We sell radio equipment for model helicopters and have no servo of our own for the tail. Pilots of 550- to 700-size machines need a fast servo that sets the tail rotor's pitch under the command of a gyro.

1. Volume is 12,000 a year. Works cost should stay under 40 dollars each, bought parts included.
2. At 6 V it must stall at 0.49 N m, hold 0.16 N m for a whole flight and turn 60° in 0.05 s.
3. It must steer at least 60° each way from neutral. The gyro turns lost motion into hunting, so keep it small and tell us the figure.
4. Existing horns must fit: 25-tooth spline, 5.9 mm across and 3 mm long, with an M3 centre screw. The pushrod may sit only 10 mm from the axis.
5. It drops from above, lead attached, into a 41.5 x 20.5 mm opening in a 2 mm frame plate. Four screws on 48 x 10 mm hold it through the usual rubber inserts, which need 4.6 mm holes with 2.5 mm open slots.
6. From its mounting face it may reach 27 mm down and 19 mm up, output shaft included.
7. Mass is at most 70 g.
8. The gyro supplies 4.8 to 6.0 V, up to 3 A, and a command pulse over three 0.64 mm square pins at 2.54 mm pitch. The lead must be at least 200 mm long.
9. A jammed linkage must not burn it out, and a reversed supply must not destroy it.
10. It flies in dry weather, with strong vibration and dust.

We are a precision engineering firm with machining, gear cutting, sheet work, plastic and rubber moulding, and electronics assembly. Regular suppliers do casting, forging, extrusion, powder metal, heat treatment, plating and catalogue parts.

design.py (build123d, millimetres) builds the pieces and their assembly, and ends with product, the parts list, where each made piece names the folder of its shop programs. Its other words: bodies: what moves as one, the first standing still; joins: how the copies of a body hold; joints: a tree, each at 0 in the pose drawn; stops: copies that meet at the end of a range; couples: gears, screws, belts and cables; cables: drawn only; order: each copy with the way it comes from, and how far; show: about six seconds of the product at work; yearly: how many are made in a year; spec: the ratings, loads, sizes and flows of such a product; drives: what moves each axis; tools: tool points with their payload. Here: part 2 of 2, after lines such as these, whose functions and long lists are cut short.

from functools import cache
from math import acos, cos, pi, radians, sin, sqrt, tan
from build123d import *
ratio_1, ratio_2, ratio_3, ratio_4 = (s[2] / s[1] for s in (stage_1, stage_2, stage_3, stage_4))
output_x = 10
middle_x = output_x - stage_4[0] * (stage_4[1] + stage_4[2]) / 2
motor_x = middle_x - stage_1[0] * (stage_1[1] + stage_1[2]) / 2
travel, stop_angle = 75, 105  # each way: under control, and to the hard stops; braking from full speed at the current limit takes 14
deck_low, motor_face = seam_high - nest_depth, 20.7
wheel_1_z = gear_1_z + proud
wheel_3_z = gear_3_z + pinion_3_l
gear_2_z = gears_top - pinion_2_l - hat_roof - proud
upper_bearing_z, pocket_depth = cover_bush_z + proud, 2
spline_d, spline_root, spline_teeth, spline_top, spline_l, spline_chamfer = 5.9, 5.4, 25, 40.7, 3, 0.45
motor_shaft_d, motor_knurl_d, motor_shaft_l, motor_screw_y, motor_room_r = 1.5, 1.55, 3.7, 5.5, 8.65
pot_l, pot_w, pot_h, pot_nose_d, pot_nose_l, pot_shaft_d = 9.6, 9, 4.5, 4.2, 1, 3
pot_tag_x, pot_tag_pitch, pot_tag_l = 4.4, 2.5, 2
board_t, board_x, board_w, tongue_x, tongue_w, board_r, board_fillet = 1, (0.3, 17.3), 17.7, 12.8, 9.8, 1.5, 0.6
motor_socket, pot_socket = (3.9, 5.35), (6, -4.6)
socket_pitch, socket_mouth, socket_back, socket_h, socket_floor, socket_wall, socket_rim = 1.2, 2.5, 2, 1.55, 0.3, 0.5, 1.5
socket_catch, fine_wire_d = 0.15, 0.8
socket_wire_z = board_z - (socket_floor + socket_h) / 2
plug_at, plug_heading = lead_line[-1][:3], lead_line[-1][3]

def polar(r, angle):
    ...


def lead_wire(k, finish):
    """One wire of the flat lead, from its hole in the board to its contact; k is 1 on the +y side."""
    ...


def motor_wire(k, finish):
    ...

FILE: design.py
def pot_wire(k, finish):
    """From its tag in a slack bow, down through the board's notch and round to the plug; k is 1 on the +y side."""
    tag, y, bend_r = [output_x - pot_tag_x, k * pot_tag_pitch, deck_low - pot_h - pot_tag_l], pot_socket[1] + k * socket_pitch, 3.3 * fine_wire_d
    down = [board_x[0], y, socket_wire_z + bend_r]
    bow = [(a + b) / 2 for a, b in zip(tag, down)]
    return {"d": fine_wire_d, "finish": finish, "through": [["case", tag, DOWN], ["case", bow, [down[0] - tag[0], y - tag[1], 0]], ["case", down, DOWN],
                                                            ["case", [pot_socket[0] - socket_mouth, y, socket_wire_z], [1, 0, 0]]]}


def hinge(name, body, x, z):
    return {"name": name, "type": "hinge", "on": "case", "moves": body, "at": [x, 0, z], "axis": [0, 0, 1]}


def made(folder, material, finish):
    return {"folder": folder, "material": material, "finish": finish}


UP, DOWN = [0, 0, 1], [0, 0, -1]
motor_name = "coreless DC motor 17 x 19.4, 6 V, 2 ohm, 20000 rpm, 8.6 mN m and 3 A at stall, knurled shaft, with leads"
pot_name = "servo potentiometer 5 kOhm, 9 mm, 220 deg, with leads"
upper_name, lower_name = "ball bearing MR106ZZ 6 x 10 x 3, static rating at least 190 N", "ball bearing MR95ZZ 5 x 9 x 3"
motor_threads = [{"male": False, "d": 1.6, "pitch": 0.35, "from": [0, s * motor_screw_y, 0], "to": [0, s * motor_screw_y, -2.6]} for s in (1, -1)]

product = {
    "name": "Digital tail rotor servo",
    "yearly": 12000,
    "pieces": {
        "Centre case": made("centre_case", "aluminium 6063-T6", "aluminium"),
        "Top cover": made("top_cover", "PA6-GF30", "black plastic"),
        "Bottom cover": made("bottom_cover", "PA6-GF30", "black plastic"),
        "Gear deck": made("gear_deck", "PA6-GF30", "black plastic"),
        "Label": made("label", "PET", "black plastic"),
        "Output gear": made("output_gear", "alloy steel 42CrMo4", "#a39a78 nickel"),
        "Third pinion": made("third_pinion", "alloy steel 42CrMo4", "steel"),
        "Third wheel": made("third_wheel", "alloy steel 42CrMo4", "steel"),
        "Second pinion": made("second_pinion", "alloy steel 42CrMo4", "steel"),
        "Second wheel": made("second_wheel", "alloy steel 42CrMo4", "steel"),
        "First pinion": made("first_pinion", "alloy steel 42CrMo4", "steel"),
        "First wheel": made("first_wheel", "phosphor bronze", "phosphor bronze"),
        "Motor pinion": made("motor_pinion", "alloy steel 42CrMo4", "steel"),
        "Pin bush": made("pin_bush", "brass C360", "brass"),
        "Deck bush": made("deck_bush", "brass C360", "brass"),
        "Coupler": made("coupler", "acetal (POM)", "white plastic"),
        "Control board": made("control_board", "FR4", "green plastic"),
        "Foam pad": made("foam_pad", "foam", "dark grey foam"),
        "Grommet": made("grommet", "rubber NBR", "black rubber"),
        "Motor": {"bought": motor_name, "material": "steel", "finish": "zinc steel", "grams": 18.5, "threads": motor_threads},
        "Motor rotor": {"bought": motor_name, "material": "copper", "finish": "copper", "grams": 2.5},
        "Potentiometer": {"bought": pot_name, "material": "PBT-GF30", "finish": "black plastic", "grams": 0.9},
        "Potentiometer shaft": {"bought": pot_name, "material": "brass", "finish": "brass", "grams": 0.6},
        "Upper bearing inner ring": {"bought": upper_name, "material": "bearing steel 100Cr6", "finish": "steel", "grams": 0.3},
        "Upper bearing outer ring": {"bought": upper_name, "material": "bearing steel 100Cr6", "finish": "steel", "grams": 0.4},
        "Lower bearing inner ring": {"bought": lower_name, "material": "bearing steel 100Cr6", "finish": "steel", "grams": 0.25},
        "Lower bearing outer ring": {"bought": lower_name, "material": "bearing steel 100Cr6", "finish": "steel", "grams": 0.35},
        "Long pin": {"bought": "needle roller DIN 5402 2 x 13.8, hardened and ground, -8/-10 um", "material": "bearing steel 100Cr6", "finish": "steel", "grams": 0.34},
        "Short pin": {"bought": "needle roller DIN 5402 2 x 8.8, hardened and ground, -8/-10 um", "material": "bearing steel 100Cr6", "finish": "steel", "grams": 0.21},
        "Stop pin": {"bought": "ISO2338 2x5"},
        **{f"{name} {part}": {"bought": f"Molex Pico-EZmate {kind}, {ways} ways, 1.2 pitch, {amps} A", "material": "PA6-GF30", "finish": "black plastic", "grams": 0.03}
           for name, ways, amps in (("Motor", 2, 3), ("Potentiometer", 3, 2.5)) for part, kind in (("socket", "header 78171"), ("plug", "plug 78172"))},
        "Motor screw": {"bought": "ISO7045 M1.6x3"},  # set with thread locker, which is not listed as a join
        "Potentiometer screw": {"bought": "TAPPING 1.6x6"},
        "Case screw": {"bought": "TAPPING 2x26", "finish": "blackened steel"},
        "Plug": {"bought": "servo plug housing, 3 ways, 2.54 pitch", "material": "PA6", "finish": "black plastic", "grams": 0.2},
        "Plug contact": {"bought": "crimp socket contact 2.54, 3 A, gold-plated", "material": "phosphor bronze", "finish": "brass", "grams": 0.07},
    },
    "bodies": {
        "case": ["Centre case-1"],
        "output": ["Output gear-1", "Stop pin-1", "Coupler-1", "Upper bearing inner ring-1", "Lower bearing outer ring-1", "Potentiometer shaft-1"],
        "third gear": ["Third pinion-1", "Third wheel-1"],
        "second gear": ["Second pinion-1", "Second wheel-1"],
        "first gear": ["First pinion-1", "First wheel-1"],
        "rotor": ["Motor rotor-1", "Motor pinion-1"],
    },
    "joins": [
        ["Motor pinion-1", "Motor rotor-1", "press"],
        ["First pinion-1", "First wheel-1", "press"],
        ["Second pinion-1", "Second wheel-1", "press"],
        ["Third pinion-1", "Third wheel-1", "press"],
        ["Stop pin-1", "Output gear-1", "press"],
        ["Lower bearing outer ring-1", "Output gear-1", "press"],
        ["Upper bearing outer ring-1", "Top cover-1", "press"],  # a light one: the ledge above it and the shaft's shoulder below keep it in
        ["Coupler-1", "Output gear-1", "press"],
        ["Potentiometer shaft-1", "Coupler-1", "press"],
        ["Deck bush-1", "Gear deck-1", "press"],
        ["Long pin-1", "Deck bush-1", "press"],
        ["Pin bush-1", "Top cover-1", "press"],
        ["Pin bush-2", "Top cover-1", "press"],
        ["Short pin-1", "Gear deck-1", "press"],  # from a push to a press fit, as the moulding falls: the top cover traps it
        *[[f"{name} socket-1", "Control board-1", "solder"] for name in ("Motor", "Potentiometer")],
        *[[f"{name} plug-1", f"{name} socket-1", "snap"] for name in ("Motor", "Potentiometer")],
        ["Label-1", "Top cover-1", "glue"],
        ["Foam pad-1", "Bottom cover-1", "glue"],
        *[[f"Plug contact-{k}", "Plug-1", "snap"] for k in (1, 2, 3)],
    ],
    "joints": [
        {**hinge("output", "output", output_x, upper_bearing_z), "range": [-stop_angle, stop_angle]},  # from stop to stop; the controller keeps 30 short of each
        hinge("third gear", "third gear", middle_x, wheel_3_z),
        hinge("second gear", "second gear", motor_x, gear_2_z),
        hinge("first gear", "first gear", middle_x, wheel_1_z),
        hinge("rotor", "rotor", motor_x, motor_face),
    ],
    "stops": [{"joint": "output", "at": at, "between": ["Stop pin-1", "Top cover-1"]} for at in (-stop_angle, stop_angle)],
    "couples": [
        {"follows": "third gear", "drive": "output", "ratio": -ratio_4, "between": ["Third pinion-1", "Output gear-1"]},
        {"follows": "second gear", "drive": "third gear", "ratio": -ratio_3, "between": ["Second pinion-1", "Third wheel-1"]},
        {"follows": "first gear", "drive": "second gear", "ratio": -ratio_2, "between": ["First pinion-1", "Second wheel-1"]},
        {"follows": "rotor", "drive": "first gear", "ratio": -ratio_1, "between": ["Motor pinion-1", "First wheel-1"]},
    ],
    # Lead, bridge and shunt add 0.3 ohm: the stalled motor takes 2.6 A and gives 7.5 mN m, x 94.3 x 0.7 = 0.49 N m.
    # A third of that can be held for good: at 50 kHz with slow decay its 0.85 A put 1.6 W into the winding.
    # With the gears' drag it runs at 18900 rpm: / 94.3 = 200 rpm, or 0.05 s for 60 degrees.
    "drives": [{"joint": "output", "by": ["Motor-1", "Motor rotor-1"], "rated": 0.16, "peak": 0.49, "speed": 1200, "brake": False}],
    "tools": [{"on": "Output gear-1", "at": [output_x, 0, spline_top], "payload_kg": 0.01}],  # the weight of horn and pushrod; their push is under "loads"
    # Supply: 4.8 to 6 V, 3 A, from the gyro through the plug, on the red and brown wires, to J1. Behind Q1, which blocks a reversed supply, it feeds the bridge, its driver U3 (4 to 14 V) and the regulator U2.
    # Logic: 3.3 V, 10 mA, from U2, for the controller U1 and the potentiometer.
    # Motor: two wires to J2, from the bridge Q2 to Q5. Each leg has one input and 0.1 us of dead time, so no command shorts the supply; equal inputs brake.
    # U1's comparator watches the shunt R1 and ends each pulse at 2.8 A, in a reversal too; after 2 s of stall U1 cuts the current back to 0.85 A.
    # Potentiometer: three wires to J3, its wiper to U1's analogue input; an open wiper reads 0 V, on which U1 brakes.
    # Command pulse: the orange wire, to U1. There is no holding brake and no stop button: pulling the plug cuts the drive.
    "cables": [
        lead_wire(1, "#f08a3c plastic"), lead_wire(0, "#d8202a plastic"), lead_wire(-1, "#3c2420 plastic"),
        motor_wire(0, "red plastic"), motor_wire(1, "black plastic"),
        pot_wire(1, "black plastic"), pot_wire(0, "white plastic"), pot_wire(-1, "red plastic"),
    ],
    # Wires are not among the steps: the lead is crimped, bonded into the grommet and soldered to the board before that goes in. Motor and potentiometer come with
    # their wires and plugs, which hang out of the case's bottom until the board lies in its recess. Pins and teeth are greased before the top goes on
    "order": [
        {"put": ["Centre case-1"]},
        {"group": "first gear", "steps": [{"put": ["First wheel-1"]}, {"put": ["First pinion-1"], "from": UP, "travel": 5}]},
        {"group": "second gear", "steps": [{"put": ["Second wheel-1"]}, {"put": ["Second pinion-1"], "from": UP, "travel": 5}]},
        {"group": "third gear", "steps": [{"put": ["Third wheel-1"]}, {"put": ["Third pinion-1"], "from": DOWN, "travel": 5}]},
        {"group": "motor", "steps": [{"put": ["Motor-1", "Motor rotor-1"]}, {"put": ["Motor pinion-1"], "from": UP, "travel": 6}]},
        {"group": "output", "steps": [
            {"put": ["Output gear-1"]},
            {"put": ["Stop pin-1"], "from": UP, "travel": 15},
            {"put": ["Coupler-1"], "from": DOWN, "travel": 8},
            {"put": ["Lower bearing inner ring-1", "Lower bearing outer ring-1"], "from": DOWN, "travel": 5}]},
        {"group": "deck", "steps": [
            {"put": ["Gear deck-1"]},
            {"put": ["Deck bush-1", "Short pin-1"], "from": UP, "travel": 10},
            {"put": ["@first gear"], "from": [0, 1, 0], "travel": 20},
            {"put": ["Long pin-1"], "from": UP, "travel": 15},
            {"put": ["@motor"], "from": DOWN, "travel": 10},
            {"put": ["Motor screw-1", "Motor screw-2"], "from": UP, "travel": 16},
            {"put": ["Potentiometer-1", "Potentiometer shaft-1"], "from": DOWN, "travel": 30},
            {"put": ["Potentiometer screw-1", "Potentiometer screw-2"], "from": DOWN, "travel": 25}]},
        {"put": ["@deck"], "from": UP, "travel": 25},
        {"put": ["@second gear"], "from": UP, "travel": 12},
        {"put": ["@output"], "from": UP, "travel": 12},
        {"put": ["@third gear"], "from": UP, "travel": 16},
        {"group": "top", "steps": [
            {"put": ["Top cover-1"]},
            {"put": ["Pin bush-1", "Pin bush-2"], "from": DOWN, "travel": 16},
            {"put": ["Upper bearing inner ring-1", "Upper bearing outer ring-1"], "from": DOWN, "travel": 18}]},
        {"put": ["@top"], "from": UP, "travel": 24},
        {"put": ["Grommet-1"], "from": DOWN, "travel": 10},
        {"group": "board", "steps": [{"put": ["Control board-1"]}, {"put": ["Motor socket-1", "Potentiometer socket-1"], "from": DOWN, "travel": 5}]},
        {"put": ["@board"], "from": DOWN, "travel": 10},
        {"put": ["Motor plug-1", "Potentiometer plug-1"], "from": DOWN, "travel": 3},
        {"group": "bottom", "steps": [{"put": ["Bottom cover-1"]}, {"put": ["Foam pad-1"], "from": UP, "travel": 10}]},
        {"put": ["@bottom"], "from": DOWN, "travel": 10},
        {"put": [f"Case screw-{k}" for k in (1, 2, 3, 4)], "from": DOWN, "travel": 30},
        {"put": ["Label-1"], "from": UP, "travel": 8},
        {"group": "plug", "steps": [{"put": ["Plug-1"]}, {"put": [f"Plug contact-{k}" for k in (1, 2, 3)], "from": [*polar(-1, radians(plug_heading)), 0], "travel": 16}]},
        {"put": ["@plug"], "from": UP, "travel": 10},
    ],
    "show": [
        {"move": {"output": travel}, "seconds": 1.2}, {"move": {"output": -travel}, "seconds": 2}, {"move": {"output": 45}, "seconds": 1},
        {"move": {"output": -20}, "seconds": 0.6}, {"move": {"output": 15}, "seconds": 0.5}, {"move": {"output": -8}, "seconds": 0.4}, {"move": {"output": 0}, "seconds": 0.3},
    ],
    # Loads: the stall torque, and the pushrod's force that it gives on a horn of 10
    "spec": {"grams": 61, "volts": 6, "watts": 16, "mates": [["Output gear-1", "M3"]],
             "loads": [{"joint": "output", "newton_metres": 0.49},
                       *[{"on": "Output gear-1", "newtons": 49, "way": way, "at": [output_x, 0, spline_top - spline_l / 2]} for way in ([1, 0, 0], [0, 1, 0])]]},
}
